Hand-over after the visit to the outdoor and angling chain.

They want a folding pair of multi-tool pliers under their own label, for anglers and campers who carry one tool on the belt. We would sell 50,000 a year. Their shelf price is under 60 euros, so aim for a works cost near 14.

What it must do:
- Reach a hook 30 mm down a fish's mouth. Open 20 mm at the tips and hold there with 350 N from a hard one-handed squeeze of 250 N. Cut 2 mm copper wire. No lasting bend.
- Cut rope and food with at least 40 mm of edge, saw 20 mm sticks, scale a fish, touch up hooks, pierce canvas, open cans and crown caps (ISO 12821).
- Drive No. 1 cross-recess screws (ISO 8764) and slotted screws for 0.6 x 3.5 and 0.8 x 5 tips (ISO 2380).
- Take a 5 mm cord and a 100 N snatch on it.

Users lean on a blade with up to 50 N at its middle. A thumbnail must lift any tool with 15 N or less.

Their existing belt pouch is 115 x 45 x 25 mm inside. Mass 260 g at most. Half the shops are in Britain, and customers must be able to carry it there without giving a reason.

It gets salt water and slime, then a rinse under the tap and now and then a drop of oil. Dark outside, no glare on the water. Five years' use is about 30,000 squeezes. Owners should be able to tighten every pivot with one common key.

We're a mid-sized hand-tool and cutlery works: presses, forging, milling, grinding, furnaces and moulding in house, with outside suppliers for castings, sintered parts, springs, fasteners, plating and anodising.

# The design

The pouch and the grip pull against each other, so I start there. Reaching 30 mm past a hub of 10 mm radius takes a nose of at least 40 from the rivet. Rigid pliers in a 115 pouch then keep 75 behind the rivet, and the hand centres about 42 from it: 250 × 42/40 = 260 N at the tips, short of 350. So the handles must fold over the nose. I make the nose 48 and pivot each handle on a post 19.4 from the rivet. With the hand 63 beyond that post, its lever about the rivet is 81, and 250 N gives 250 × 81/48 = 420 N. I size the pliers for 300 N, to leave a margin.

**Fitting nine tools round a folded nose**

Each handle is a channel 12 wide inside, its posts 86 apart. With the pliers out, the channels' backs face the palm. Folded, the handles lie back to back and the nose lies in slots in them, while the tools face outward where a thumb can reach. The head is 6.5 thick and the slots are 7 wide.

The nose takes most of the depth in the middle of each channel, so long tools go at the sides and short ones above it. The upper handle holds scaler, cross driver, file and knife: 9.5 of steel and five 0.5 spaces. The lower holds saw, awl, small flat driver, lanyard ring and opener: 9 of steel and six spaces. Both come to 12. The spaces are bought shim washers, with one bowed washer in each stack to take up scatter.

**Jaws, rivet and stops**

At 300 N the tips give 510 N, and the middle of the cutter, 14 from the rivet, 1,700 N. The nose is weakest in its toothed hollow, about 5.1 deep and 5.7 thick: 510 × 22.5/(5.7 × 5.1²/6) = 460 MPa. Martensitic stainless 420 at 50 HRC bears that in plain bending. But the hollow's tooth roots are drawn sharp, on the stretched side: they need a radius, and their notch stress working out for 30,000 squeezes. Forged jaws would need the lap, hollow, teeth and spring pockets milled. For the cost aim I choose lost-wax castings, drilled for the rivet and the post, and ground only on the sides, hub face and cutter. One casting serves both jaws; only the rivet hole differs.

The rivet is headed from 304 wire, with a 4.95 shoulder for the running jaw and a 4.18 tail spun over in the other. Its worst load comes at the cutter's inner end: 300 × 81/10 + 300 = 2,730 N, or 200 MPa in single shear across the tail. The shoulder leaves 0.04 of float, so spinning the tail doesn't clamp the joint.

A coil spring between the hubs opens the jaws. It is 0.6 wire, 3.6 across, and shortens from 10.4 with the jaws 24 degrees open to 8.0 with them shut. The pocket ends are splayed so that they stand parallel with the jaws shut, and the spring is straight at its highest force, 22 N: 1.31 × 8 × 22 × 3/(π × 0.6³) = 1,020 MPa. The jaws stop at 31 degrees, where each heel meets the other jaw's tang, with 25.7 at the tips.

When a handle swings out, a tab on the tang lands on a bridge inside the channel, 6.2 off the post's axis. That puts 300 × 63/6.2 = 3,050 N on the bridge, about 360 MPa on the contact. The bridge is a bent 1.6 piece of 420, held by the front post and by a 2.5 roller pin 16.6 away. The pin takes 1,140 N, or 116 MPa in double shear. The front post, bored for its screw, bends between the tang and the bridge's ears: 3,050/2 × 3.5/10 = 530 MPa, which 420 at 33 HRC bears. A finger on the bridge presses the sprung jaws shut as the handle folds, so that they enter the slots.

Nested disc springs on both sides of each tang press it with about 500 N. I estimate 0.4 N m of drag, enough to keep a handle where it is put. Each screw seats on the end of its post, so the drag doesn't depend on who tightens it.

**Holding a blade without a lock**

A locking blade would be safer. But the British exemption for pocket knives covers only a folding blade that doesn't lock, with an edge of 3 inches (76 mm) or less. So all nine tools are slip joints. A separate back spring in each handle would mean two more pieces to make and fix. Instead I cut the rear of the web free as a leaf, which costs only die work.

Each tool's base has a round cam between two flats 0.5 lower. The leaf rests on one flat with the tool shut and on the other with it open. Its end then meets a shoulder on the tool, which takes the push of cutting. The saw is the worst: 50 × 40/6.9 = 290 N on the leaf's end, about 240 MPa in bearing.

I estimate 50 N on the cams and 5 to 12 N at the thumbnail. The leaf is 1 thick and necked to 7 at its root, so the nominal stress is 50 × 16.6/(7 × 1²/6) = 710 MPa. At the root radii I expect up to 1,150, against a yield near 1,300. That counts on the web giving as much as the leaf. On a stiff root even a leaf 7 wide throughout, sprung 1.3, presses with 3 × 200,000 × 0.58 × 1.3/16.6³ = 99 N, which doubles the stress, past yield, and the thumbnail's force. The web's give has to be worked out, and the preload of 0.8 cut to suit.

**Making the handles**

The frames are 1 mm 420 strip from a progressive die, hardened to spring temper. The lower one is the shallower: where its walls stand alone, 11.7 deep, they see 300 × 46.5/(2 × 11.7²/6) = 305 MPa.

The four scales hold about 12 cm³. In steel they would add some 60 g and take the tool to about 295 g. Moulded plastic is light and cheap, but the disc springs' 500 N passes through the scale under an 8 mm head, at up to 20 MPa for good, and plastic would creep. I take 5052 aluminium, which by itself stands salt water, coined in closed dies and anodised dark grey.

The tools are blanked from 420 and hardened, and all but the scaler and the ring are ground. The cross driver's flutes, the file's teeth and three nail nicks are milled. Posts and screws are cold headed, one pattern of each for the four screwed pivots. Only the screws have sockets, T10. A round post could turn with its screw, and the owner would need a second key to hold it. So a bar, 7.4 x 2 and 1.2 high, runs across under each post's head and lies in a slot pierced in the far scale. With 1 N m on the screw, each end of the bar presses on the slot with 170 N, about 100 MPa, which the aluminium bears.

**Putting it together**

The lower frame gets its bridge, then its tool stack on a slave pin, both roller pins, the far scale, the rear post, the near scale and the screw. The head is built separately: jaw, spring, jaw, rivet, disc springs. It goes into the lower handle and the front post follows. The upper handle is built the same way and joined last. Screws get threadlocker, pivots a drop of oil.

**Check against the brief**

- Pouch: met, 102 x 39 x 22 over lugs and screw heads, in 115 x 45 x 25. Mass: met, 235 g of 260.
- Reach: met, 38 past the hub. Opening: met, 25.7 for 20. Tip grip: met by sums, 420 N.
- 2 mm copper: needs up to about 800 N; the cutter's outer end gives 1,130 at 250 N. Met by sums.
- No lasting bend: not shown at the tooth roots and the leaf. 50 N on a blade: met by sums, to be tested.
- Knife: met, 48 of edge, no lock.
- 20 mm sticks: the 40 row of teeth leaves a stroke of 20; to be tested. Scaler, file, awl and opener are there; how well they work is to be tested.
- Screw tips: drawn to the standards, to be gauged and torque-tested. Crown caps: to be tested.
- Cord: met, 6.4 eye for 5. Snatch: met by sums, about 210 MPa in the ring at 100 N, far below hardened 420's yield.
- Thumbnail force: to be tested, once the leaf is settled. The flat driver has no nick, slot or lug, and needs a nick.
- 30,000 squeezes: I estimate 50,000 for the jaw spring; to be tested.
- Salt water: to be tested. Hardened 420 will pit if left wet, and the scales will corrode against the steel where their anodising is cut or worn. A sealing finish for both has to be found.
- Dark outside: met but for the honed knife edge. The small bought parts are bright but lie inside: the jaw spring in closed pockets, the pins between the scales, and the washers and disc springs, 10 across, between tool bases of 12 or more and tangs of 10.6. One key: partly met. A single T10 tightens the four handle and tool pivots, as their posts are keyed into the scales. Missed at the jaws, whose rivet can't be tightened. A screw with a T10 socket, and no shoulder to stop it before it takes up the jaws' play, must replace the rivet, which costs a tapped hole. Whether its thread holds, and keeps its setting, in half the head's thickness has to be worked out.
- Cost: not costed; to be worked out against the 14 euros. The single jaw casting, the leaf in the web and the shared posts and screws serve it.

Some weak spots stay open, above all the weak hold of the knife and the saw. The handles swing only 169.5 degrees and stand 20 degrees apart with the jaws shut. That is about 58 over their backs at the hand, and 98 with the jaws fully open, which is wide for a small hand: the jaws must stop nearer the 20 mm asked, and small hands try the grip. The leaf runs close to yield at its radii, if not past it, and must be cycled first. The open knife resists folding with only about 2.5 N at its tip. While one tool rides its cam, the others in that handle are held by washer drag alone. Either way the knife can shut on fingers, and so can the saw, whose cam is smaller. Each must get a back spring of its own, as strong as 15 N at the thumbnail allows. That costs a piece or two in each handle; the room beside the folded nose has to be worked out, and the hold tested. And if both handles are folded together with the jaws held shut, their front corners brush and ease the jaws open half a degree; those corners must be cut back.

The model that follows has neither these springs nor the screw at the jaws yet, nor the other changes called for above, and we can't release the tool without them.

design.py (build123d, millimetres) builds the pieces and their assembly, and ends with product, the parts list, where each made piece names the folder of its shop programs. Its other words: bodies: what moves as one, the first standing still; joins: how the copies of a body hold; joints: a tree, each at 0 in the pose drawn; stops: copies that meet at the end of a range; followers: pushed along until they touch; springs: their two ends; order: each copy with the way it comes from, and how far; show: about six seconds of the product at work; stands: false if it is held, hung or bolted down; limbs: a latch, tab or flap that bends as part of its piece; yearly: how many are made in a year; spec: the ratings, loads, sizes and flows of such a product.

FILE: design.py
"""Folding multi-tool: sprung needle-nose pliers and nine slip-joint implements in two handles."""
import math
from types import SimpleNamespace

from build123d import *


# Outlines are corners (x, y) or (x, y, radius).

# Plier head. x runs from the rivet toward the handles, y toward the jaw's own tang, z along the rivet.
HEAD_T, HUB_R, RECESS_R, HUB_FILLET = 6.5, 10, 10.4, 1.5
NOSE_L, HEEL_X = 48, -4.5
NOSE_BACK = [(0, -HUB_R), (-21, -9.2, 25), (-NOSE_L, -1.6, 0.8)]
NOSE_TAPER = [(-NOSE_L, 2, 1.3), (0, 19.5, 6)]  # x and the half axes of its oval section
FINE_TEETH, FINE_PITCH, FINE_DEPTH = 15, 1, 0.35
HOLLOW_X, HOLLOW_PITCH, HOLLOW_DEPTHS, HOLLOW_TOOTH = -32, 2.5, (1.5, 2.3, 2.9, 3.3, 3.3), 0.9
CUTTER_X, CUTTER_ROOT_X, CUTTER_W, CUTTER_LAP, CUTTER_LAND, CUTTER_ANGLE = -18, -18.5, 3, 0.4, 0.15, 42
TANG_PIVOT, TANG_R, TANG_INSIDE = (17, 9.3), 5.3, 1.5
TANG_NECK = [(2, 9.8), (3.7, 11.8, 0.5)]
RIVET_HEAD_D, BORE_D = 7.6, 5
RIVET_D, RIVET_FLOAT = 4.95, 0.04  # a shoulder rivet, cold-worked to class A2-70; its shoulder leaves the near jaw this float
TAIL_D, TAIL_HOLE_D, TAIL_HEAD_D = 4.18, 4.2, 5.6  # its tail is spun over in the far jaw
SPRING = SimpleNamespace(d=3.6, wire=0.6, coils=9, free=12.7, fitted=10.4, offset=5.3)  # opens the jaws with 130 to 55 N mm
POCKET_RADII, POCKET_DEPTH = (3.4, 8.8), 1.95

# Handles. x runs from the front post to the rear one, y toward the open side of the channel.
PIVOTS, INSIDE, SHEET, BEND_R = 86, 12, 1, 1.5
WEB_FROM, WEB_TO, RELIEF = 18, 68, 3
JAW_SLOT = [(WEB_FROM, 3.5), (50, 3.5, 20), (66, 1.6, 1.4)]  # x, half width
LEAF_W, LEAF_PAST = 11.4, 3.8
LEAF_ROOT, LEAF_NECK, ROOT_R = 70, 7, 2  # the leaf is necked, and bears no rib, where it leaves the bends
LEAF_PRELOAD = 0.8  # a free leaf stands this far inside the flats of the bases
RIB_FROM, RIB_PITCH, RIB_DEPTH, RIB_R, WEB_RIBS, LEAF_RIBS = 52.9, 1.35, 0.12, 0.5, 11, 14
SCALE_T, SCALE_DRAFT, SCALE_BEVEL, SEAT_D, SEAT_Z = 2.5, 3, 0.7, 8.4, 1.5
SCREW_HEAD_D, SCREW_HEAD_H, SCREW_CHAMFER = 8, 2.5, 0.8
SOCKET_D, SOCKET_ROOT_D, SOCKET_LOBE_R, SOCKET_DEPTH = 2.8, 2.05, 0.55, 1.4  # T10 socket, ISO 10664
THREAD_D, THREAD_PITCH, SCREW_L = 3, 0.5, 6  # M3
WALL, SEAT = INSIDE / 2 + SHEET, INSIDE / 2 + SHEET + SEAT_Z
NIP = 0.1  # a screw draws the walls in by this much and then seats on its post, so that springs alone set the drag
POST_D, POST_L, TAP_DEPTH, TAP_DRILL_DEPTH, MOUTH_D, MOUTH_DEPTH = 4.9, 2 * SEAT - NIP, 7, 8.5, 3.2, 0.8
KEY = SimpleNamespace(length=7.4, w=2, h=1.2, play=0.2)  # a bar under a post's head, in a slot of the far scale, keeps the post from turning
WASHER_D, WASHER_T = 10, 0.5  # shim rings DIN 988
BOW = SimpleNamespace(bore=5.2, t=0.2)  # 0.9 high when free; takes up a stack's scatter with 15 N, 0.02 N m at an implement
DISC = SimpleNamespace(bore=5.2, t=0.5, high=0.6)  # DIN 2093 A 10, 0.75 high when free; nested pairs press a tang with 500 N, 0.4 N m
STOP = SimpleNamespace(w=INSIDE - NIP, t=1.6, r=2.4, front=7, rear=20, under=5.4, ear=5.6, keel=8)
FINGER = SimpleNamespace(root=22, angle=21.7, length=15.4)  # the stop's finger presses the jaws shut as the handle folds
PIN_D, PIN_L, PIN_HOLE_D = 2.5, 13.8, 2.6  # hardened rollers, shut in by the scales
PIN_AT = (16.5, 1.8)  # the front pin keys the stop and ends the fold
REST_ARM, REST_RISE = 10.5, 2.4  # the shut implements land on the rear pin, this far ahead of their post and above the bend

# web: from the posts to the back of the frame. near: the side of z that is toward the viewer.
# edge: the outline from the front of the back round the open side to its rear.
# groove: x, from y, to y, depth. scoops: x, y, radius on the face, slope.
# cam: the radius of the implements' bases
UPPER = SimpleNamespace(
    web=10, near=-1, cam=7.9, back=(55, -11.8, 500),
    edge=[(-4.6, -8.8, 4), (-8.6, -3, 2), (-3.7, 5.5, 2), (5.5, 7, 4), (10, 6, 8), (52.5, 8.3, 2), (66, 0, 20),
          (80, 8.7, 4), (89, 8.5, 2), (94.4, -3, 2), (90.7, -9.8, 3)],
    groove=[(-10, -8.5, 4.5, 0.9), (0, -7.3, 4.8, 0.9), (10, -5.3, 3.7, 0.9), (20, -2.3, 3.8, 0.9), (30, 1.6, 5, 0.7), (45, 8, 8.8, 0.2)],
    scoops=[(64, 11, 13, 9), (67, -51, 45, 9)])
LOWER = SimpleNamespace(  # its web, slot and ribs are like the upper one's
    web=8.2, near=1, cam=6.9, back=(40, -7.2, 900),
    edge=[(-4, -8.6, 3), (-7.6, -5.3, 2), (-5.5, 4.8, 2), (-3, 7, 2), (54, 7, 2), (67, -1, 22),
          (83, 5.9, 5), (90.5, 4.2, 2), (93.3, -6, 3), (90.3, -9.4, 3)],
    groove=[(-10, -8, 6.5, 0.9), (0, -7.2, 5.5, 0.9), (10, -5.6, 3.9, 0.9), (20, -3, 3.5, 0.9), (30, 0.3, 4.3, 0.7), (47, 7, 7.8, 0.2)],
    scoops=[(64.5, 12, 13.5, 13), (67, -49.5, 45, 13)])

# Implements. x runs from the post to the tip, y toward the spine.
CAM_LIFT, SHOULDER, KICK, BASE_RELIEF = 0.5, 1.5, 12.2, 0.4
THIN_T, BLADE_T, FILE_T, CROSS_T = 1.5, 2, 2.5, 3.5
NICK_L, NICK_DEPTH, NICK_LEAN = 12.5, 0.65, 22
KNIFE_EDGE, KNIFE_GRINDS = [(13, -5), (47.5, -5, 80), (61, -0.4)], [(0.2, 4), (-0.01, 18)]  # half the land, angle; the honed bevels meet
KNIFE_SLOT = (13, 4.2), (25.3, 4), 2.5
SAW_FIRST, SAW_PITCH, SAW_TEETH, SAW_ROOTS, SAW_TIPS, SAW_HEEL = 59.5, 4, 11, 0, -2.9, 17.5
SAW_POINTS, SAW_BEVEL = -2.7, 45  # the teeth are ground to points from each face in turn
SAW_BACK, SAW_BACK_T, SAW_TAPER = [(67, 7), (14, 7)], 1, 1.5  # the blade thins toward its back, to run free in the kerf
SCALER_FIRST, SCALER_PITCH, SCALER_TEETH, SCALER_ROOTS, SCALER_TIPS = 56, 4.65, 9, 2.4, -0.3
FILE_TIP, FILE_FIRST, FILE_PITCH, FILE_TEETH, FILE_SLANT = 47, 21, 0.95, 22, 125  # its tip is 0.8 x 5, ISO 2380
# The file's pointed teeth cut on the pull, with 12 degrees of negative rake and 20 of relief.
FILE_DEPTH, FILE_VEE, FILE_LEAN = 0.28, 82, -29
DRIVER_TIP = 35  # 0.6 x 3.5, ISO 2380
CROSS = SimpleNamespace(y=2.4, w=3.8, tip=47, nose=1.3, flank=26.5, wing=0.45, climb=7, flute_r=50)  # four like wings for No. 1 recesses, ISO 8764
EYE_X, EYE_D, RING_D = 18.3, 6.4, 10.4
RING_CHAMFER, RING_ARC = 0.5, 135
AWL_EDGE, BEAK_EDGE = [(18, -1.6), (48, 2.3)], [(27, -2), (31.3, -0.6, 6), (34.2, 4.9)]
CROSS_LUG, AWL_LUG = [(10, 8.3, 10), (17.5, 10.6, 1.2), (14, 4.3, 1.5)], [(6, 7.2, 4), (12, 9.8, 1), (9.5, 5.8, 1)]  # for a thumbnail, above their neighbours

RIVET_HEIGHT, JAWS_OPEN, JAWS_MOST, SPLAY, FOLD, SWING = 28.2, 24, 31, 10, 169.5, 180
GRIP_X, SQUEEZE = 63, 300


def implement(handle, t, angle, blade, shut=0, slot=None, nick=None, bevels=()):
    """angle: how far it stands open. blade: from the spine round the tip. shut: its angle on the rear pin. slot: both ends, width.
    nick: x, y, slant, side. bevels: edge, height at the edge, angle (negative on the underside)."""
    return SimpleNamespace(handle=handle, t=t, angle=angle, blade=blade, shut=shut, slot=slot, nick=nick, bevels=bevels)


def zigzag(first, pitch, count, root, tip):
    """root, tip: y and radius."""
    return [(first - pitch * k / 2, *(tip if k % 2 else root)) for k in range(2 * count - 1)]


def both_faces(edge, t, half_land, angle):
    return [(edge, t / 2 + half_land, angle), (edge, t / 2 - half_land, -angle)]


def run_on(edge, more=4):
    """An edge drawn on past the point."""
    step = (Vector(edge[-1]) - Vector(edge[-2][:2])).normalized() * more
    return [*edge[:-1], (edge[-1][0] + step.X, edge[-1][1] + step.Y)]


def mirrored(half, y=0):
    return [*[(c[0], y + c[1], *c[2:]) for c in half], *[(c[0], y - c[1], *c[2:]) for c in reversed(half)]]


KNIFE = implement(
    UPPER, BLADE_T, 30, [(27, 7.9, 40), (54.5, 4.2, 4), *KNIFE_EDGE[::-1]], slot=KNIFE_SLOT,
    bevels=[face for grind in KNIFE_GRINDS for face in both_faces(run_on([(KICK, KNIFE_EDGE[0][1]), *KNIFE_EDGE[1:]]), BLADE_T, *grind)])
FILE = implement(
    UPPER, FILE_T, 42, [(15, 8, 20), (FILE_TIP, 4.9, 0.4), (FILE_TIP, -0.1, 0.4), (13.5, -0.6, 1.5)], shut=1,
    nick=(26.8, 5.3, -5, 1), bevels=both_faces([(FILE_TIP, -3), (FILE_TIP, 7)], FILE_T, 0.4, 8.5))
CROSS_POINT = CROSS.tip - (CROSS.w - CROSS.nose) / 2 / math.tan(math.radians(CROSS.flank))
CROSS_DRIVER = implement(
    UPPER, CROSS_T, 65,
    [*CROSS_LUG, *mirrored([(CROSS_POINT, CROSS.w / 2, 2), (CROSS.tip, CROSS.nose / 2, 0.5)], CROSS.y), (15, CROSS.y - CROSS.w / 2, 2)],
    bevels=both_faces([(CROSS.tip, -2), (CROSS.tip, 7)], CROSS_T, CROSS.nose / 2, CROSS.flank))
SCALER = implement(
    UPPER, THIN_T, 86,
    [(20, 8.6, 60), (64.7, 5.2, 0.6), (61.7, 2.7, 0.9), (64.5, SCALER_TIPS, 0.7), (58, SCALER_TIPS, 1),  # forked tip
     *zigzag(SCALER_FIRST, SCALER_PITCH, SCALER_TEETH, (SCALER_ROOTS, 0.8), (SCALER_TIPS, 0.8)), (16.4, SCALER_TIPS, 0.8), (14.5, 0.3, 0.8)],
    nick=(22.3, 7, -2, 1))
SAW_GULLETS = [(SAW_FIRST - k * SAW_PITCH, SAW_POINTS) for k in range(SAW_TEETH)]
SAW = implement(
    LOWER, THIN_T, 16,
    [(12, 6.8, 20), (30, 6.6, 100), (63.4, 4.2, 0.5), (60.6, 1.8, 0.8), (64.5, 0.4, 2), (65.4, -2.4, 0.8), (61.2, -2.6, 0.5),  # notched tip
     *zigzag(SAW_FIRST, SAW_PITCH, SAW_TEETH, (SAW_ROOTS, 0.4), (SAW_TIPS, 0.2)), (SAW_HEEL, SAW_POINTS, 1), (13, SAW_POINTS, 1)],
    slot=((13, 3.5), (24, 3.5), 2.5),
    bevels=[*both_faces(SAW_BACK, THIN_T, SAW_BACK_T / 2, SAW_TAPER),
            *[(edge, THIN_T * (k % 2), SAW_BEVEL * (-1)**k) for k, edge in enumerate(zip(SAW_GULLETS[1:], SAW_GULLETS))]])
AWL = implement(
    LOWER, BLADE_T, 32, [*AWL_LUG, (14, 3.6, 8), (35, 3.9, 100), (48, 3.1, 0.35), (*AWL_EDGE[1], 0.35), (17.3, -1.7, 1.2), (16, -4.5, 1)], shut=2,
    bevels=[(run_on(AWL_EDGE), 0.1, 45)])
DRIVER = implement(
    LOWER, BLADE_T, 61,
    [(22, 7.7, 40), (29, 7.2, 5), (DRIVER_TIP, 6.3, 0.4), (DRIVER_TIP, 2.8, 0.4), (28.3, 2.1, 1),
     (22, 4.4, 10), (14.5, 3.5, 2.5), (14.3, -0.5, 1), (16.5, -2.2, 0.8), (13.5, -4.2, 1)],
    bevels=both_faces([(DRIVER_TIP, 0), (DRIVER_TIP, 9)], BLADE_T, 0.3, 7))
RING = implement(LOWER, THIN_T, 51, [(6, 7, 1.5), (9, 2.5, 2.5), *mirrored([(EYE_X, 2.5)])], shut=12)  # shut, its rim stands above its neighbours
OPENER = implement(
    LOWER, BLADE_T, 79,
    [(8, 6.7, 10), (24, 6.3, 60), *BEAK_EDGE[::-1], (27, 3, 0.8), (15.8, 3, 2), (15.8, -0.9, 1.2),  # the throat takes a crown cap, ISO 12821
     (20, -1.8, 0.5), (19.3, -4, 1), (13.3, -4, 1.5)],
    nick=(18, 5.1, 0, -1), bevels=[(run_on(BEAK_EDGE), BLADE_T - 0.1, -45)])


def rounded(corners, close=False):
    """A wire of lines and tangent arcs through corners."""
    points, edges = [Vector(c[:2]) for c in corners], []
    ends = [[p, p] for p in points]
    for k, corner in enumerate(corners):
        if len(corner) == 3:
            into, out = (points[k] - points[k - 1]).normalized(), (points[(k + 1) % len(points)] - points[k]).normalized()
            reach = corner[2] * math.tan(math.radians(into.get_angle(out) / 2))
            ends[k] = [points[k] - into * reach, points[k] + out * reach]
            edges.append(Edge.make_tangent_arc(ends[k][0], into, ends[k][1]))
        if k and (ends[k][0] - ends[k - 1][1]).length > 1e-6:
            edges.append(Edge.make_line(ends[k - 1][1], ends[k][0]))
    return Wire(edges + [Edge.make_line(ends[-1][1], ends[0][0])] * close)


def outline(corners):
    face = Face(rounded(corners, close=True))
    return face if face.normal_at().Z > 0 else -face


def bevel(edge, z, angle, height=2):
    """What a wheel grinds off along an edge that has the metal on its left."""
    path, side = rounded(edge), math.copysign(1, angle)
    slope = math.tan(math.radians(abs(angle)))
    reach = min(height / slope, 14)
    with BuildPart() as cut:
        with BuildSketch(Plane(path @ 0 + (0, 0, z), x_dir=Vector(0, 0, 1).cross(path % 0), z_dir=path % 0)):
            add(outline([(-1, -side * slope), (reach, side * reach * slope), (reach, side * 2 * height), (-1, side * 2 * height)]))
        sweep(path=path)
    return cut.part


def turned(corners, angle, origin=(0, 0)):
    return [(*tuple(Vector(c[:2]).rotate(Axis.Z, angle) + Vector(origin))[:2], *c[2:]) for c in corners]


def pocket():
    """Half of the window in which the jaw spring lies. Its ends are splayed, so that the spring is straight when the jaws are shut"""
    splay = math.tan(math.radians(JAWS_OPEN / 2))
    end = [(x, SPRING.fitted / 2 + (x - SPRING.offset) * splay) for x in (SPRING.offset - POCKET_DEPTH - 0.2, HUB_R)]
    with BuildSketch() as sketch:
        Circle(POCKET_RADII[1])
        Circle(POCKET_RADII[0], mode=Mode.SUBTRACT)
        add(outline(turned(mirrored(end), -JAWS_OPEN / 2)), mode=Mode.INTERSECT)
    return sketch.sketch


CUTTER_BEVEL = ([(-HUB_R, CUTTER_LAP), (CUTTER_ROOT_X, CUTTER_LAP)], CUTTER_LAND, CUTTER_ANGLE)


def jaw_casting(stock=0):
    """A jaw without its holes; stock lies on its flat sides, the hub's face and both faces of the cutter."""
    half = HEAD_T / 2 + stock
    fine = [(-NOSE_L + (k + part) * FINE_PITCH, y) for k in range(FINE_TEETH) for part, y in ((0.7, 0), (1.1, -FINE_DEPTH), (1.5, 0))]
    coarse = [(HOLLOW_X + (k + part) * HOLLOW_PITCH, y - depth) for k, depth in enumerate(HOLLOW_DEPTHS) for part, y in ((0.7, 0), (1.1, HOLLOW_TOOTH))]
    # The tang's round end runs into a tab, on which the plier stop lands
    tab = [(STOP.front, 1 - STOP.under), (STOP.front, -STOP.under - STOP.t, 0.3)]
    tail = turned([(TANG_R, TANG_R, TANG_R - 0.1), *tab], SPLAY, TANG_PIVOT)
    with BuildPart() as jaw:
        with BuildSketch():  # nose
            add(outline([*NOSE_BACK, (-NOSE_L, 0), *fine, (HOLLOW_X, 0), *coarse, (CUTTER_ROOT_X, -CUTTER_W), (0, -CUTTER_W)]))
        extrude(amount=half, both=True)
        for x, wide, thick in NOSE_TAPER:
            with BuildSketch(Plane.YZ.offset(x)):
                Ellipse(wide, thick)
        loft(mode=Mode.INTERSECT)
        with BuildSketch():  # tang
            add(outline([(0, TANG_INSIDE), *TANG_NECK, *tail, (TANG_PIVOT[0] - 3, TANG_INSIDE, 10)]))
        extrude(amount=half, both=True)
        with BuildSketch():  # recess for the other jaw's hub
            Circle(RECESS_R)
            with Locations((HEEL_X, 0)):
                Rectangle(HUB_R, 2 * HUB_R, align=(Align.MIN, Align.MAX))
        extrude(amount=-half, mode=Mode.SUBTRACT)
        with BuildSketch(Plane.XY.offset(-stock)):  # hub and cutter
            Circle(HUB_R)
            add(outline([(CUTTER_ROOT_X, -CUTTER_W), (0, -CUTTER_W), (0, CUTTER_LAP), (CUTTER_X, CUTTER_LAP)]))
        extrude(amount=half + stock)
        fillet(jaw.edges().filter_by(Axis.Z).sort_by_distance((HUB_R, TANG_INSIDE, HEAD_T / 2))[0], HUB_FILLET)
        add(Pos(0, 0, stock) * bevel(*CUTTER_BEVEL, height=HEAD_T / 2), mode=Mode.SUBTRACT)
        with BuildSketch(Plane.XY.offset(POCKET_DEPTH)):
            add(pocket())
        extrude(amount=-HEAD_T, mode=Mode.SUBTRACT)
    return jaw.part


def drilled_jaw(bore, head_d):
    with BuildPart() as jaw:
        add(jaw_casting())
        with Locations((0, 0, HEAD_T / 2)):
            CounterSinkHole(bore / 2, head_d / 2, counter_sink_angle=90)
        with Locations(TANG_PIVOT):
            Hole(BORE_D / 2)
    return jaw.part


def make_jaw():
    return drilled_jaw(BORE_D, RIVET_HEAD_D)


def make_riveted_jaw():
    return drilled_jaw(TAIL_HOLE_D, TAIL_HEAD_D)


RIVET_PROFILE = [(0, -HEAD_T / 2), (TAIL_HEAD_D / 2, -HEAD_T / 2), (TAIL_D / 2, (TAIL_HEAD_D - TAIL_D - HEAD_T) / 2), (TAIL_D / 2, 0), (RIVET_D / 2, 0),
                 (RIVET_D / 2, (HEAD_T + RIVET_D - RIVET_HEAD_D) / 2 + RIVET_FLOAT), (RIVET_HEAD_D / 2 - RIVET_FLOAT, HEAD_T / 2), (0, HEAD_T / 2)]


def make_rivet():
    """As set: the far jaw is fast between its shoulder and its tail, and the near jaw runs under its head."""
    with BuildPart() as rivet:
        with BuildSketch(Plane.XZ):
            Polygon(*RIVET_PROFILE, align=None)
        revolve()
    return rivet.part


def make_ring(outer, inner, length):
    with BuildPart() as ring:
        with BuildSketch():
            Circle(outer / 2)
            Circle(inner / 2, mode=Mode.SUBTRACT)
        extrude(amount=length)
    return ring.part


def make_jaw_spring():
    return make_ring(SPRING.d, SPRING.d - 2 * SPRING.wire, SPRING.fitted)


def make_washer():
    return make_ring(WASHER_D, BORE_D, WASHER_T)


def make_spring_washer():
    """Bowed, at its working height."""
    rise = WASHER_T - BOW.t
    radius = (WASHER_D**2 / 4 + rise**2) / (2 * rise)
    with BuildPart() as washer:
        with BuildSketch(Plane.XZ):
            with Locations((0, rise - radius)):
                Circle(radius + BOW.t)
                Circle(radius, mode=Mode.SUBTRACT)
        extrude(amount=WASHER_D, both=True)
        with Locations((0, 0, -WASHER_T)):
            add(make_ring(WASHER_D, BOW.bore, 3 * WASHER_T), mode=Mode.INTERSECT)
    return washer.part


def make_disc_spring():
    """At its working height."""
    with BuildPart() as disc:
        with BuildSketch(Plane.XZ):
            Polygon((WASHER_D / 2, 0), (WASHER_D / 2, DISC.t), (DISC.bore / 2, DISC.high), (DISC.bore / 2, DISC.high - DISC.t), align=None)
        revolve()
    return disc.part


def make_stop_pin():
    with BuildPart() as pin:
        Cylinder(PIN_D / 2, PIN_L, align=(Align.CENTER, Align.CENTER, Align.MIN))
    return pin.part


def leaf_of(handle):
    """The leaf's length from its root to the cam, its slope where it lies on the cam, and how far it drops onto a flat."""
    run, rise = PIVOTS - LEAF_ROOT, handle.web - SHEET
    length = math.sqrt(run**2 + rise**2 - handle.cam**2)
    slope = math.degrees(math.atan2(rise, run) - math.atan2(handle.cam, length))
    return length, slope, math.degrees(CAM_LIFT / length)


def leaf_place(handle):
    return Pos(LEAF_ROOT, SHEET - handle.web) * Rot(0, 0, leaf_of(handle)[1])


def rest_pin(handle):
    return PIVOTS - REST_ARM, SHEET + BEND_R - handle.web + REST_RISE

def wall_corners(handle):
    """A wall's outline from the front of the web round to its rear, with a relief at each end of the bend."""
    bend = SHEET + BEND_R - handle.web
    rear, skirt, notch = handle.edge[-2][0] - 1.5, bend - 0.6, WEB_TO + 2 * ROOT_R
    return [(WEB_FROM, bend + 1, 0.9), (WEB_FROM - RELIEF, bend + 1, 0.9), (WEB_FROM - RELIEF, handle.edge[0][1] + 0.2, 0.6), *handle.edge[:-2],
            (rear, handle.edge[-2][1] + 2, 2), (rear - 1.5, skirt, 1), (notch, skirt, 0.6), (notch, bend + 1, 0.9), (WEB_TO, bend + 1, 0.9)]


def leaf_corners(tip):
    """Half of the leaf in plan, from its neck to its tip."""
    return [(LEAF_ROOT + 0.7, LEAF_NECK / 2, 2), (LEAF_ROOT + 3.5, LEAF_W / 2, 2), (tip, LEAF_W / 2, 0.5)]


def channel(width, t, r):
    """The floor and both bends of a channel, in a plane across it."""
    with BuildSketch() as section:
        with Locations((0, 2 * (r + t))):
            RectangleRounded(width + 2 * t, 4 * (r + t), r + t)
            RectangleRounded(width, 4 * (r + t) - 2 * t, r, mode=Mode.SUBTRACT)
        Rectangle(width + 2 * t, r + t, align=(Align.CENTER, Align.MIN), mode=Mode.INTERSECT)
    return section.sketch

def leaf(handle):
    """The rear of the web, cut free and bent toward the cams."""
    length, slope, _ = leaf_of(handle)
    root = (LEAF_ROOT, SHEET - handle.web)
    inner, outer = turned([(length + LEAF_PAST, 0), (length + LEAF_PAST, -SHEET)], slope, root)
    knee = LEAF_ROOT + SHEET * math.tan(math.radians(slope / 2))
    with BuildPart() as spring:
        with BuildSketch():
            add(outline([(WEB_TO, -handle.web), (knee, -handle.web, BEND_R + SHEET), outer, inner, (*root, BEND_R), (WEB_TO, root[1])]))
        extrude(amount=INSIDE / 2, both=True)
        with BuildSketch(Plane.XZ):
            add(outline(mirrored([(WEB_TO, LEAF_NECK / 2), *leaf_corners(outer[0] + 0.05)])))
        extrude(amount=handle.web + 1, mode=Mode.INTERSECT)
    return spring.part


def make_frame(handle):
    bend = SHEET + BEND_R - handle.web
    with BuildPart() as frame:
        with BuildSketch(Plane.XY.offset(INSIDE / 2), Plane.XY.offset(-INSIDE / 2 - SHEET)):
            add(outline([(WEB_TO, bend), (WEB_FROM, bend), *wall_corners(handle)]))
            with Locations((0, 0), (PIVOTS, 0)):
                Circle(BORE_D / 2, mode=Mode.SUBTRACT)
            with Locations(PIN_AT, rest_pin(handle)):
                Circle(PIN_HOLE_D / 2, mode=Mode.SUBTRACT)
        extrude(amount=SHEET)
        with BuildSketch(Plane((WEB_TO + ROOT_R, -handle.web, 0), x_dir=(0, 0, 1), z_dir=(-1, 0, 0))):
            add(channel(INSIDE, SHEET, BEND_R))
        extrude(amount=WEB_TO + ROOT_R - WEB_FROM)
        with BuildSketch(Plane.XZ.offset(-bend)):  # the bends run out in a radius at the leaf's root
            with Locations(*[(WEB_TO + ROOT_R, side * (LEAF_NECK / 2 + 2 * ROOT_R)) for side in (1, -1)]):
                SlotOverall(4 * ROOT_R, 2 * ROOT_R, rotation=90)
        extrude(amount=SHEET + BEND_R, mode=Mode.SUBTRACT)
        with BuildSketch(Plane.XZ.offset(handle.web)):
            add(outline(mirrored(JAW_SLOT)))
        extrude(amount=-SHEET, mode=Mode.SUBTRACT)
        add(leaf(handle))
        with BuildSketch():  # grip ribs across web and leaf
            for first, count in rib_rows(handle):
                with Locations(*[first * Pos(k * RIB_PITCH, RIB_DEPTH - RIB_R) for k in range(count)]):
                    Circle(RIB_R)
        extrude(amount=LEAF_W / 2 + 0.3, both=True, mode=Mode.SUBTRACT)
    return frame.part


def rib_rows(handle):
    return [(Pos(RIB_FROM, -handle.web), WEB_RIBS), (leaf_place(handle) * Pos(1.5 * RIB_PITCH, -SHEET), LEAF_RIBS)]


def vee(depth, angle=90):
    """The section of a groove, with its root on +y."""
    half = 2 * depth * math.tan(math.radians(angle / 2))
    return outline([(0, depth), (-half, -depth), (half, -depth)])


def make_upper_frame():
    return make_frame(UPPER)


def make_lower_frame():
    return make_frame(LOWER)


STOP_BEND, STOP_FLOOR = STOP.under - STOP.r, STOP.w / 2 - STOP.t - STOP.r
STOP_EAR = [(STOP.front, STOP_BEND - 1.1, 1), (STOP.front - 2.5, STOP_BEND - 1.1, 2.5), (STOP.front - 4.8, STOP.ear, 2), (-STOP.ear, STOP.ear, 5),
            (-STOP.ear, -STOP.keel, 6), (STOP.front + 2, -STOP.keel, 8), (STOP.rear, -1.5, 3)]


def make_plier_stop():
    """A bridge with two ears, on the front post and a pin, and a finger that reaches the back of the folded nose"""
    top, root = STOP.under + STOP.t, (FINGER.root, STOP.under)
    knee = FINGER.root + STOP.t * math.tan(math.radians(FINGER.angle / 2))
    end = turned([(FINGER.length, 0), (FINGER.length, STOP.t)], -FINGER.angle, root)
    with BuildPart() as stop:
        with BuildSketch(Plane.XY.offset(STOP.w / 2 - STOP.t), Plane.XY.offset(-STOP.w / 2)):
            add(outline([(STOP.rear, STOP_BEND), (STOP.front, STOP_BEND), *STOP_EAR]))
        extrude(amount=STOP.t)
        with BuildSketch(Plane((STOP.front, top, 0), x_dir=(0, 0, 1), z_dir=(1, 0, 0))):
            add(channel(STOP.w - 2 * STOP.t, STOP.t, STOP.r))
        extrude(amount=STOP.rear - STOP.front)
        with BuildSketch():
            add(outline([(STOP.rear, STOP.under), (*root, STOP.r), *end, (knee, top, STOP.r + STOP.t), (STOP.rear, top)]))
        extrude(amount=STOP_FLOOR, both=True)
        Hole(BORE_D / 2)
        with Locations(PIN_AT):
            Hole(PIN_HOLE_D / 2)
    return stop.part


def scale_blank(handle, side):
    """A scale as coined, its back on z = 0 and its face toward side."""
    with BuildPart() as blank:
        extrude(outline([*handle.edge, handle.back]), amount=SCALE_T)
        draft(blank.faces().filter_by(Axis.Z, reverse=True), Plane.XY, SCALE_DRAFT)
        chamfer(blank.faces().sort_by(Axis.Z)[-1].edges(), SCALE_BEVEL)
        for x, low, high, depth in handle.groove:
            with BuildSketch(Plane.YZ.offset(x)):
                with Locations(((low + high) / 2, SCALE_T + depth / 4)):
                    Ellipse((high - low) / 2, 1.25 * depth)
        loft(mode=Mode.SUBTRACT)
        for x, y, radius, slope in handle.scoops:
            run = 0.5 / math.tan(math.radians(slope))
            with Locations((x, y, SCALE_T - 1.5)):
                Cone(radius - 3 * run, radius + run, 2, align=(Align.CENTER, Align.CENTER, Align.MIN), mode=Mode.SUBTRACT)
        if side < 0:
            mirror(about=Plane.XY, mode=Mode.REPLACE)
    return blank.part


def make_scale(handle, side):
    with BuildPart() as scale_:
        add(scale_blank(handle, side))
        with Locations(*[Plane((x, 0, side * SCALE_T), z_dir=(0, 0, side)) for x in (0, PIVOTS)]):
            CounterBoreHole(BORE_D / 2, SEAT_D / 2, SCALE_T - SEAT_Z)
        if side != handle.near:  # slots for the posts' keys
            with Locations((0, 0), (PIVOTS, 0)):
                Box(KEY.length + KEY.play, KEY.w + KEY.play, 2 * SCALE_T, mode=Mode.SUBTRACT)
    return scale_.part


def make_upper_near_scale():
    return make_scale(UPPER, UPPER.near)


def make_upper_far_scale():
    return make_scale(UPPER, -UPPER.near)  # mirrors the near one, but for the slots


def make_lower_near_scale():
    return make_scale(LOWER, LOWER.near)


def make_lower_far_scale():
    return make_scale(LOWER, -LOWER.near)  # mirrors the near one, but for the slots


def socket():
    with BuildSketch() as sketch:
        Circle(SOCKET_D / 2)
        with PolarLocations(SOCKET_ROOT_D / 2 + SOCKET_LOBE_R, 6):
            Circle(SOCKET_LOBE_R, mode=Mode.SUBTRACT)
    return sketch.sketch


def headed_profile(d, length):
    r, head = d / 2, SCREW_HEAD_D / 2
    return [(0, -length), (r - 0.25, -length), (r, 0.25 - length), (r, 0), (head, 0),
            (head, SCREW_HEAD_H - SCREW_CHAMFER), (head - SCREW_CHAMFER, SCREW_HEAD_H), (0, SCREW_HEAD_H)]


def headed(d, length):
    with BuildPart() as piece:
        with BuildSketch(Plane.XZ):
            Polygon(*headed_profile(d, length), align=None)
        revolve()
    return piece.part


def make_pivot_screw():
    with BuildPart() as screw:
        add(headed(THREAD_D, SCREW_L))
        with BuildSketch(Plane.XY.offset(SCREW_HEAD_H)):
            add(socket())
        extrude(amount=-SOCKET_DEPTH, mode=Mode.SUBTRACT)
    return screw.part


def make_pivot_post():
    with BuildPart() as post:
        add(headed(POST_D, POST_L))
        Box(KEY.length, KEY.w, KEY.h, align=(Align.CENTER, Align.CENTER, Align.MAX))
        with Locations(Plane((0, 0, -POST_L), z_dir=(0, 0, -1))):
            CounterBoreHole((THREAD_D - THREAD_PITCH) / 2, THREAD_D / 2, TAP_DEPTH, TAP_DRILL_DEPTH)
            Hole(MOUTH_D / 2, MOUTH_DEPTH)
    return post.part


def blank_of(tool):
    """An implement in the flat. Its base has a cam between two flats, a shoulder for the leaf's end and a kick for the rear pin.
    The flat that shuts it is relieved, so that the leaf bears on its corner and keeps the kick on the pin"""
    _, slope, drop = leaf_of(tool.handle)
    cam, flat, lean = tool.handle.cam, tool.handle.cam - CAM_LIFT, -slope - drop
    arm, seat = math.sqrt(cam**2 - flat**2), rest_pin(tool.handle)[1] + PIN_D / 2
    base = [*turned([(KICK, seat, 0.8), (REST_ARM - 2, seat, 1.5)], -tool.shut),
            *turned([(arm + 1, BASE_RELIEF - flat, 3), (-arm, -flat)], lean - tool.shut),
            *turned([(-arm, flat), (LEAF_PAST, flat), (LEAF_PAST, flat + SHOULDER)], lean)]
    with BuildSketch() as blank:
        Circle(cam)
        with Locations(Pos(*base[4]) * Rot(0, 0, lean - tool.shut / 2)):
            Rectangle(2 * cam, 5 * cam, align=(Align.MIN, Align.CENTER), mode=Mode.SUBTRACT)
        add(outline([*base, *tool.blade]))
        if tool is RING:
            with Locations((EYE_X, 0)):
                Circle(RING_D / 2)
                Circle(EYE_D / 2, mode=Mode.SUBTRACT)
        if tool.slot:
            add(slot_of(*tool.slot), mode=Mode.SUBTRACT)
        Circle(BORE_D / 2, mode=Mode.SUBTRACT)
    return blank.face()


def slot_of(start, end, width):
    with BuildSketch() as slot:
        SlotCenterPoint((Vector(start) + Vector(end)) / 2, end, width)
    return slot.sketch


NICK_R = NICK_L**2 / (8 * NICK_DEPTH)


def nick_place(tool):
    """The deepest point of a nail nick, with z toward the middle of its vee; the steep flank faces the edge."""
    x, y, slant, side = tool.nick
    face = Pos(x, y, tool.t) * Rot(0, 0, slant) if side > 0 else Pos(x, y, 0) * Rot(0, 0, slant) * Rot(0, 180, 0)
    return face * Pos(0, 0, -NICK_DEPTH) * Rot(NICK_LEAN, 0, 0)


def vee_cut(place, radius, depth):
    """The trace of a square vee that sweeps through an arc, whose lowest point is the place."""
    with BuildPart() as cut:
        with BuildSketch(Plane(place * Pos(0, 0, 2 * radius - depth / 2) * Plane.YZ.location)):
            add(vee(depth / 2))
        revolve(axis=Axis((0, 0, radius), (0, 1, 0)).located(place))
    return cut.part


def make_implement(tool):
    with BuildPart() as piece:
        extrude(blank_of(tool), amount=tool.t, dir=(0, 0, 1))
        for ground in tool.bevels:
            add(bevel(*ground), mode=Mode.SUBTRACT)
        if tool.nick:
            add(vee_cut(nick_place(tool), NICK_R, 2), mode=Mode.SUBTRACT)
    return piece.part


def make_knife():
    return make_implement(KNIFE)


def tooth_place(k):
    """The root of a file tooth, with y along it and z toward the middle of its vee; the steep flank faces the post."""
    return Pos(FILE_FIRST + k * FILE_PITCH, 0, FILE_T - FILE_DEPTH) * Rot(0, 0, FILE_SLANT - 90) * Rot(0, FILE_LEAN, 0)


def make_file():
    with BuildPart() as file:
        add(make_implement(FILE))
        with BuildSketch(*[Plane(tooth_place(k) * Pos(0, 0, FILE_DEPTH * 1.2) * Rot(-90, 0, 0)) for k in range(FILE_TEETH)]):
            add(vee(FILE_DEPTH * 1.2, FILE_VEE))
        extrude(amount=11, both=True, mode=Mode.SUBTRACT)
    return file.part


def flute_place(k):
    """The root of a flute at the tip, with z toward the middle of its vee."""
    return Pos(CROSS.tip, CROSS.y, CROSS_T / 2) * Rot(45 + 90 * k, 0, 0) * Pos(0, 0, CROSS.wing / math.sqrt(2)) * Rot(0, CROSS.climb, 0)


def make_cross_driver():
    with BuildPart() as driver:
        add(make_implement(CROSS_DRIVER))
        for k in range(4):
            add(vee_cut(flute_place(k), CROSS.flute_r, 3), mode=Mode.SUBTRACT)
    return driver.part


def make_fish_scaler():
    return make_implement(SCALER)


def make_saw():
    return make_implement(SAW)


def make_awl():
    return make_implement(AWL)


def make_flat_driver():
    return make_implement(DRIVER)


def make_lanyard_ring():
    """Both rims of the eye are broken, so that they don't cut a cord."""
    with BuildPart() as ring:
        add(make_implement(RING))
        for diameter, arc in ((EYE_D, 180), (RING_D, RING_ARC)):
            with BuildSketch(Plane(Pos(EYE_X, 0) * Rot(0, 0, -arc) * Rot(90, 0, 0))):
                with Locations(Pos(diameter / 2, 0), Pos(diameter / 2, RING.t) * Rot(0, 0, 180)):
                    add(vee(RING_CHAMFER))
            revolve(axis=Axis((EYE_X, 0, 0), (0, 0, 1)), revolution_arc=2 * arc, mode=Mode.SUBTRACT)
    return ring.part


def make_opener():
    return make_implement(OPENER)


# Places. Each stack is listed along its handle's z, with a washer before, between and after; the nearest is the spring washer.
FLIP = Rot(180, 0, 0)
HEAD = Pos(0, 0, RIVET_HEIGHT) * Rot(90, 0, 0)
NEAR_JAW, FAR_JAW = HEAD * Rot(0, 0, SPLAY + JAWS_OPEN), HEAD * Rot(0, 0, SPLAY) * FLIP
UPPER.at, LOWER.at = (jaw * Pos(*TANG_PIVOT) * Rot(0, 0, SPLAY) * FLIP for jaw in (NEAR_JAW, FAR_JAW))
UPPER.stack = {"Fish scaler": SCALER, "Cross driver": CROSS_DRIVER, "File": FILE, "Knife": KNIFE}
LOWER.stack = {"Saw": SAW, "Awl": AWL, "Flat driver": DRIVER, "Lanyard ring": RING, "Opener": OPENER}
HANDLES = (UPPER, LOWER)
for handle in HANDLES:
    level = -INSIDE / 2
    handle.washers = [handle.at * Pos(PIVOTS, 0, level)]
    for tool in handle.stack.values():
        level += WASHER_T + tool.t
        tool.at = handle.at * Pos(PIVOTS, 0, level) * Rot(0, 0, -tool.angle) * Rot(0, 180, 0)
        handle.washers.append(handle.at * Pos(PIVOTS, 0, level))
    *handle.washers, handle.bow = handle.washers[::handle.near]
    handle.discs = [handle.at * Rot(90 - 90 * side * handle.near, 0, 0) * Pos(0, 0, HEAD_T / 2 + n * DISC.t) for n in (0, 1) for side in (1, -1)]
SPRING_AT = HEAD * Rot(0, 0, SPLAY + JAWS_OPEN / 2) * Pos(SPRING.offset, SPRING.fitted / 2) * Rot(90, 0, 0)


def head_places(side):
    """Seats of the four screws (side 1) or posts (side -1)."""
    return [h.at * Pos(x, 0, side * h.near * SEAT) * Rot(90 - 90 * side * h.near, 0, 0) for h in HANDLES for x in (0, PIVOTS)]


if __name__ == "__main__":
    stop, pin, disc, bow = make_plier_stop(), make_stop_pin(), make_disc_spring(), make_spring_washer()
    post, screw, washer = make_pivot_post(), make_pivot_screw(), make_washer()
    assembly = Compound(children=[
        NEAR_JAW * make_jaw(),  # Jaw-1
        FAR_JAW * make_riveted_jaw(),  # Riveted jaw-1
        NEAR_JAW * make_rivet(),  # Rivet-1
        SPRING_AT * make_jaw_spring(),  # Jaw spring-1
        UPPER.at * make_upper_frame(),  # Upper frame-1
        LOWER.at * make_lower_frame(),  # Lower frame-1
        UPPER.at * Pos(0, 0, -WALL) * make_upper_near_scale(),  # Upper near scale-1
        UPPER.at * Pos(0, 0, WALL) * make_upper_far_scale(),  # Upper far scale-1
        LOWER.at * Pos(0, 0, WALL) * make_lower_near_scale(),  # Lower near scale-1
        LOWER.at * Pos(0, 0, -WALL) * make_lower_far_scale(),  # Lower far scale-1
        *[h.at * stop for h in HANDLES],  # Plier stop
        *[h.at * Pos(*at, -PIN_L / 2) * pin for h in HANDLES for at in (PIN_AT, rest_pin(h))],  # Stop pin
        *[place * disc for h in HANDLES for place in h.discs],  # Disc spring
        *[h.bow * bow for h in HANDLES],  # Spring washer
        *[place * washer for h in HANDLES for place in h.washers],  # Washer
        *[place * post for place in head_places(-1)],  # Pivot post
        *[place * screw for place in head_places(1)],  # Pivot screw
        KNIFE.at * make_knife(),  # Knife-1
        FILE.at * make_file(),  # File-1
        CROSS_DRIVER.at * make_cross_driver(),  # Cross driver-1
        SCALER.at * make_fish_scaler(),  # Fish scaler-1
        SAW.at * make_saw(),  # Saw-1
        AWL.at * make_awl(),  # Awl-1
        DRIVER.at * make_flat_driver(),  # Flat driver-1
        RING.at * make_lanyard_ring(),  # Lanyard ring-1
        OPENER.at * make_opener(),  # Opener-1
    ])


def point(place, *xyz):
    return list((place * Pos(*xyz)).position) if xyz else list(place.position)


def way(place, *xyz):
    return list(Vector(point(place, *xyz)) - place.position)


def made(name, material="stainless steel 420", finish="blackened steel", **more):
    return {name: {"folder": name.lower().replace(" ", "_"), "material": material, "finish": finish, **more}}


SHUT = {name.lower(): tool.shut - tool.angle for h in HANDLES for name, tool in h.stack.items()}
NEAR, FAR, JAWS = [0, -1, 0], [0, 1, 0], ["Jaw-1", "Riveted jaw-1"]
pieces = {
    **made("Jaw"), **made("Riveted jaw"), **made("Rivet", "stainless steel 304", set=True), **made("Jaw spring", "stainless steel 304", "stainless steel"), **made("Plier stop"),
    **made("Pivot post", threads=[{"male": False, "d": THREAD_D, "pitch": THREAD_PITCH, "from": [0, 0, MOUTH_DEPTH - POST_L], "to": [0, 0, TAP_DEPTH - POST_L]}]),
    **made("Pivot screw", "stainless steel 304",
           threads=[{"male": True, "d": THREAD_D, "pitch": THREAD_PITCH, "from": [0, 0, -THREAD_PITCH], "to": [0, 0, -SCREW_L]}]),
    "Stop pin": {"bought": f"needle roller {PIN_D} x {PIN_L}, hardened stainless, DIN 5402-3", "material": "stainless steel 420", "finish": "stainless steel"},
    "Washer": {"bought": "shim ring 5 x 10 x 0.5, stainless A2, DIN 988", "material": "stainless steel 304", "finish": "stainless steel"},
    "Spring washer": {"bought": "curved spring washer 5.2 x 10 x 0.2, 0.9 high, stainless, 15 N", "material": "stainless spring steel 301", "finish": "stainless steel", "flexible": True},
    "Disc spring": {"bought": "disc spring DIN 2093 A, 10 x 5.2 x 0.5, stainless, 300 N", "material": "stainless spring steel 301", "finish": "stainless steel", "flexible": True},
}
bodies = {"lower handle": [], "far jaw": ["Riveted jaw-1", "Rivet-1", "Jaw spring-1"], "near jaw": ["Jaw-1"]}

joints = [
    {"name": "lower fold", "type": "hinge", "on": "lower handle", "moves": "far jaw", "at": point(LOWER.at), "axis": NEAR, "range": [0, FOLD], "lifted": True,
     "after": {**SHUT, "jaws": -JAWS_OPEN}, "holds_by": ["Disc spring-5", "Riveted jaw-1"]},
    {"name": "jaws", "type": "hinge", "on": "far jaw", "moves": "near jaw", "at": point(HEAD), "axis": NEAR, "range": [-JAWS_OPEN, JAWS_MOST - JAWS_OPEN], "after": SHUT},
    {"name": "upper fold", "type": "hinge", "on": "near jaw", "moves": "upper handle", "at": point(UPPER.at), "axis": NEAR, "range": [0, FOLD], "lifted": True,
     "after": {**SHUT, "jaws": -JAWS_OPEN}, "holds_by": ["Disc spring-1", "Jaw-1"]},
]
stops = [{"joint": "jaws", "at": at, "between": JAWS} for at in (-JAWS_OPEN, JAWS_MOST - JAWS_OPEN)]
springs = [{"copy": "Jaw spring-1", "from": ["near jaw", point(SPRING_AT)], "to": ["far jaw", point(SPRING_AT, 0, 0, SPRING.fitted)], "window": True}]
limbs, followers, handle_steps, disc_steps, tang_steps = [], [], {}, [], {}

for k, (name, h) in enumerate((("Upper", UPPER), ("Lower", LOWER))):
    low, frame, front, rear = name.lower(), f"{name} frame-1", 2 * k + 1, 2 * k + 2
    washers = [*[f"Washer-{k * len(UPPER.washers) + n + 1}" for n in range(len(h.washers))], f"Spring washer-{k + 1}"]
    discs = [f"Disc spring-{k * len(h.discs) + n + 1}" for n in range(len(h.discs))]
    tools = [f"{tool}-1" for tool in h.stack][::h.near]
    pieces |= made(f"{name} frame")
    for side in ("near", "far"):
        pieces |= made(f"{name} {side} scale", "aluminium 5052-H32", "#505050 anodised aluminium")
    bodies[f"{low} handle"] = [frame, f"{name} near scale-1", f"{name} far scale-1", f"Plier stop-{k + 1}", *washers, *discs,
                               *[f"{piece}-{n}" for piece in ("Stop pin", "Pivot post", "Pivot screw") for n in (front, rear)]]
    stops += [{"joint": f"{low} fold", "at": 0, "between": [f"Plier stop-{k + 1}", JAWS[k]]},
              {"joint": f"{low} fold", "at": FOLD, "between": [f"Stop pin-{front}", JAWS[k]]}]
    limbs.append({"name": f"{low} leaf", "of": frame, "box": [[LEAF_ROOT, -h.web - 0.5, -LEAF_W / 2 - 0.1], [PIVOTS + 5, -4, LEAF_W / 2 + 0.1]],
                  "at": point(h.at, LEAF_ROOT, SHEET / 2 - h.web, 0), "axis": way(h.at, 0, 0, 1), "range": [0, leaf_of(h)[2]]})
    followers.append({"joint": f"{low} leaf", "between": [f"{low} leaf", *tools], "toward": 1})
    for tool_name, tool in h.stack.items():
        joint = tool_name.lower()
        ends = [SHUT[joint], SWING - tool.angle]
        pieces |= made(tool_name)
        bodies[joint] = [f"{tool_name}-1"]
        joints.append({"name": joint, "type": "hinge", "on": f"{low} handle", "moves": joint, "at": point(tool.at), "axis": way(h.at, 0, 0, -1), "range": ends,
                       "after": {other: at for other, at in SHUT.items() if other != joint}, "holds_by": [frame, f"{tool_name}-1"]})
        stops += [{"joint": joint, "at": at, "between": [f"{tool_name}-1", stop_]} for at, stop_ in zip(ends, (f"Stop pin-{rear}", f"{low} leaf"))]
    # Stacks and disc springs are gathered on short slave pins, which the posts push out; a fixture holds the stack against the leaf meanwhile
    stack, inward = [*[copy for pair in zip(washers, tools) for copy in pair], washers[-1]], way(h.at, 0, 1, 0)
    handle_steps[low] = [
        {"put": [frame]}, {"put": [f"Plier stop-{k + 1}"], "from": inward, "travel": 20},
        {"group": f"{low} stack", "steps": [{"put": stack[:1]}, *[{"put": [copy], "from": NEAR, "travel": 8} for copy in stack[1:]]]},
        {"put": [f"@{low} stack"], "from": inward, "travel": 30}, {"put": [f"Stop pin-{front}", f"Stop pin-{rear}"], "from": FAR, "travel": 16},
        {"put": [f"{name} far scale-1"], "from": FAR, "travel": 10}, {"put": [f"Pivot post-{rear}"], "from": FAR, "travel": 20},
        {"put": [f"{name} near scale-1"], "from": NEAR, "travel": 10}, {"put": [f"Pivot screw-{rear}"], "from": NEAR, "travel": 10}]
    disc_steps += [{"put": [copy], "from": side, "travel": 5} for copy, side in zip(discs, [NEAR, FAR] * 2)]
    tang_steps[low] = [{"put": [f"Pivot post-{front}"], "from": FAR, "travel": 20}, {"put": [f"Pivot screw-{front}"], "from": NEAR, "travel": 10}]

product = {
    "name": "Folding multi-tool pliers", "yearly": 50000, "stands": False,
    "pieces": pieces, "bodies": bodies, "joints": joints, "stops": stops, "limbs": limbs, "followers": followers, "springs": springs,
    # The screws are tightened on their posts, with threadlocker.
    "joins": [["Rivet-1", "Riveted jaw-1", "stake"], *[[f"Pivot screw-{n}", f"Pivot post-{n}", "glue"] for n in range(1, 5)]],
    "order": [
        *handle_steps["lower"],
        {"group": "head", "steps": [{"put": ["Riveted jaw-1"]}, {"put": ["Jaw spring-1"], "from": NEAR, "travel": 8}, {"put": ["Jaw-1"], "from": NEAR, "travel": 10},
                                    {"put": ["Rivet-1"], "from": NEAR, "travel": 12}, *disc_steps]},
        {"put": ["@head"], "from": way(LOWER.at, -1, 0, 0), "travel": 25}, *tang_steps["lower"],
        {"group": "upper handle", "steps": handle_steps["upper"]},
        {"put": ["@upper handle"], "from": way(UPPER.at, 1, 0, 0), "travel": 25}, *tang_steps["upper"]],
    "show": [
        *[{"move": {name.lower(): SHUT[name.lower()] for name in h.stack}, "seconds": 0.6} for h in (LOWER, UPPER)],
        *[{"move": {"jaws": at}, "seconds": 0.5} for at in (-JAWS_OPEN, 0, -JAWS_OPEN)],
        {"move": {"upper fold": FOLD, "lower fold": FOLD}, "seconds": 2},
        {"move": {"knife": SWING - KNIFE.angle}, "seconds": 1.3}],
    "spec": {"size": [None, 2 * (SEAT + SCREW_HEAD_H), None], "grams": 235,
             "loads": [{"on": "Upper frame-1", "newtons": SQUEEZE, "way": way(UPPER.at, 0, 1, 0), "at": point(UPPER.at, GRIP_X, -UPPER.web, 0)}]},
}
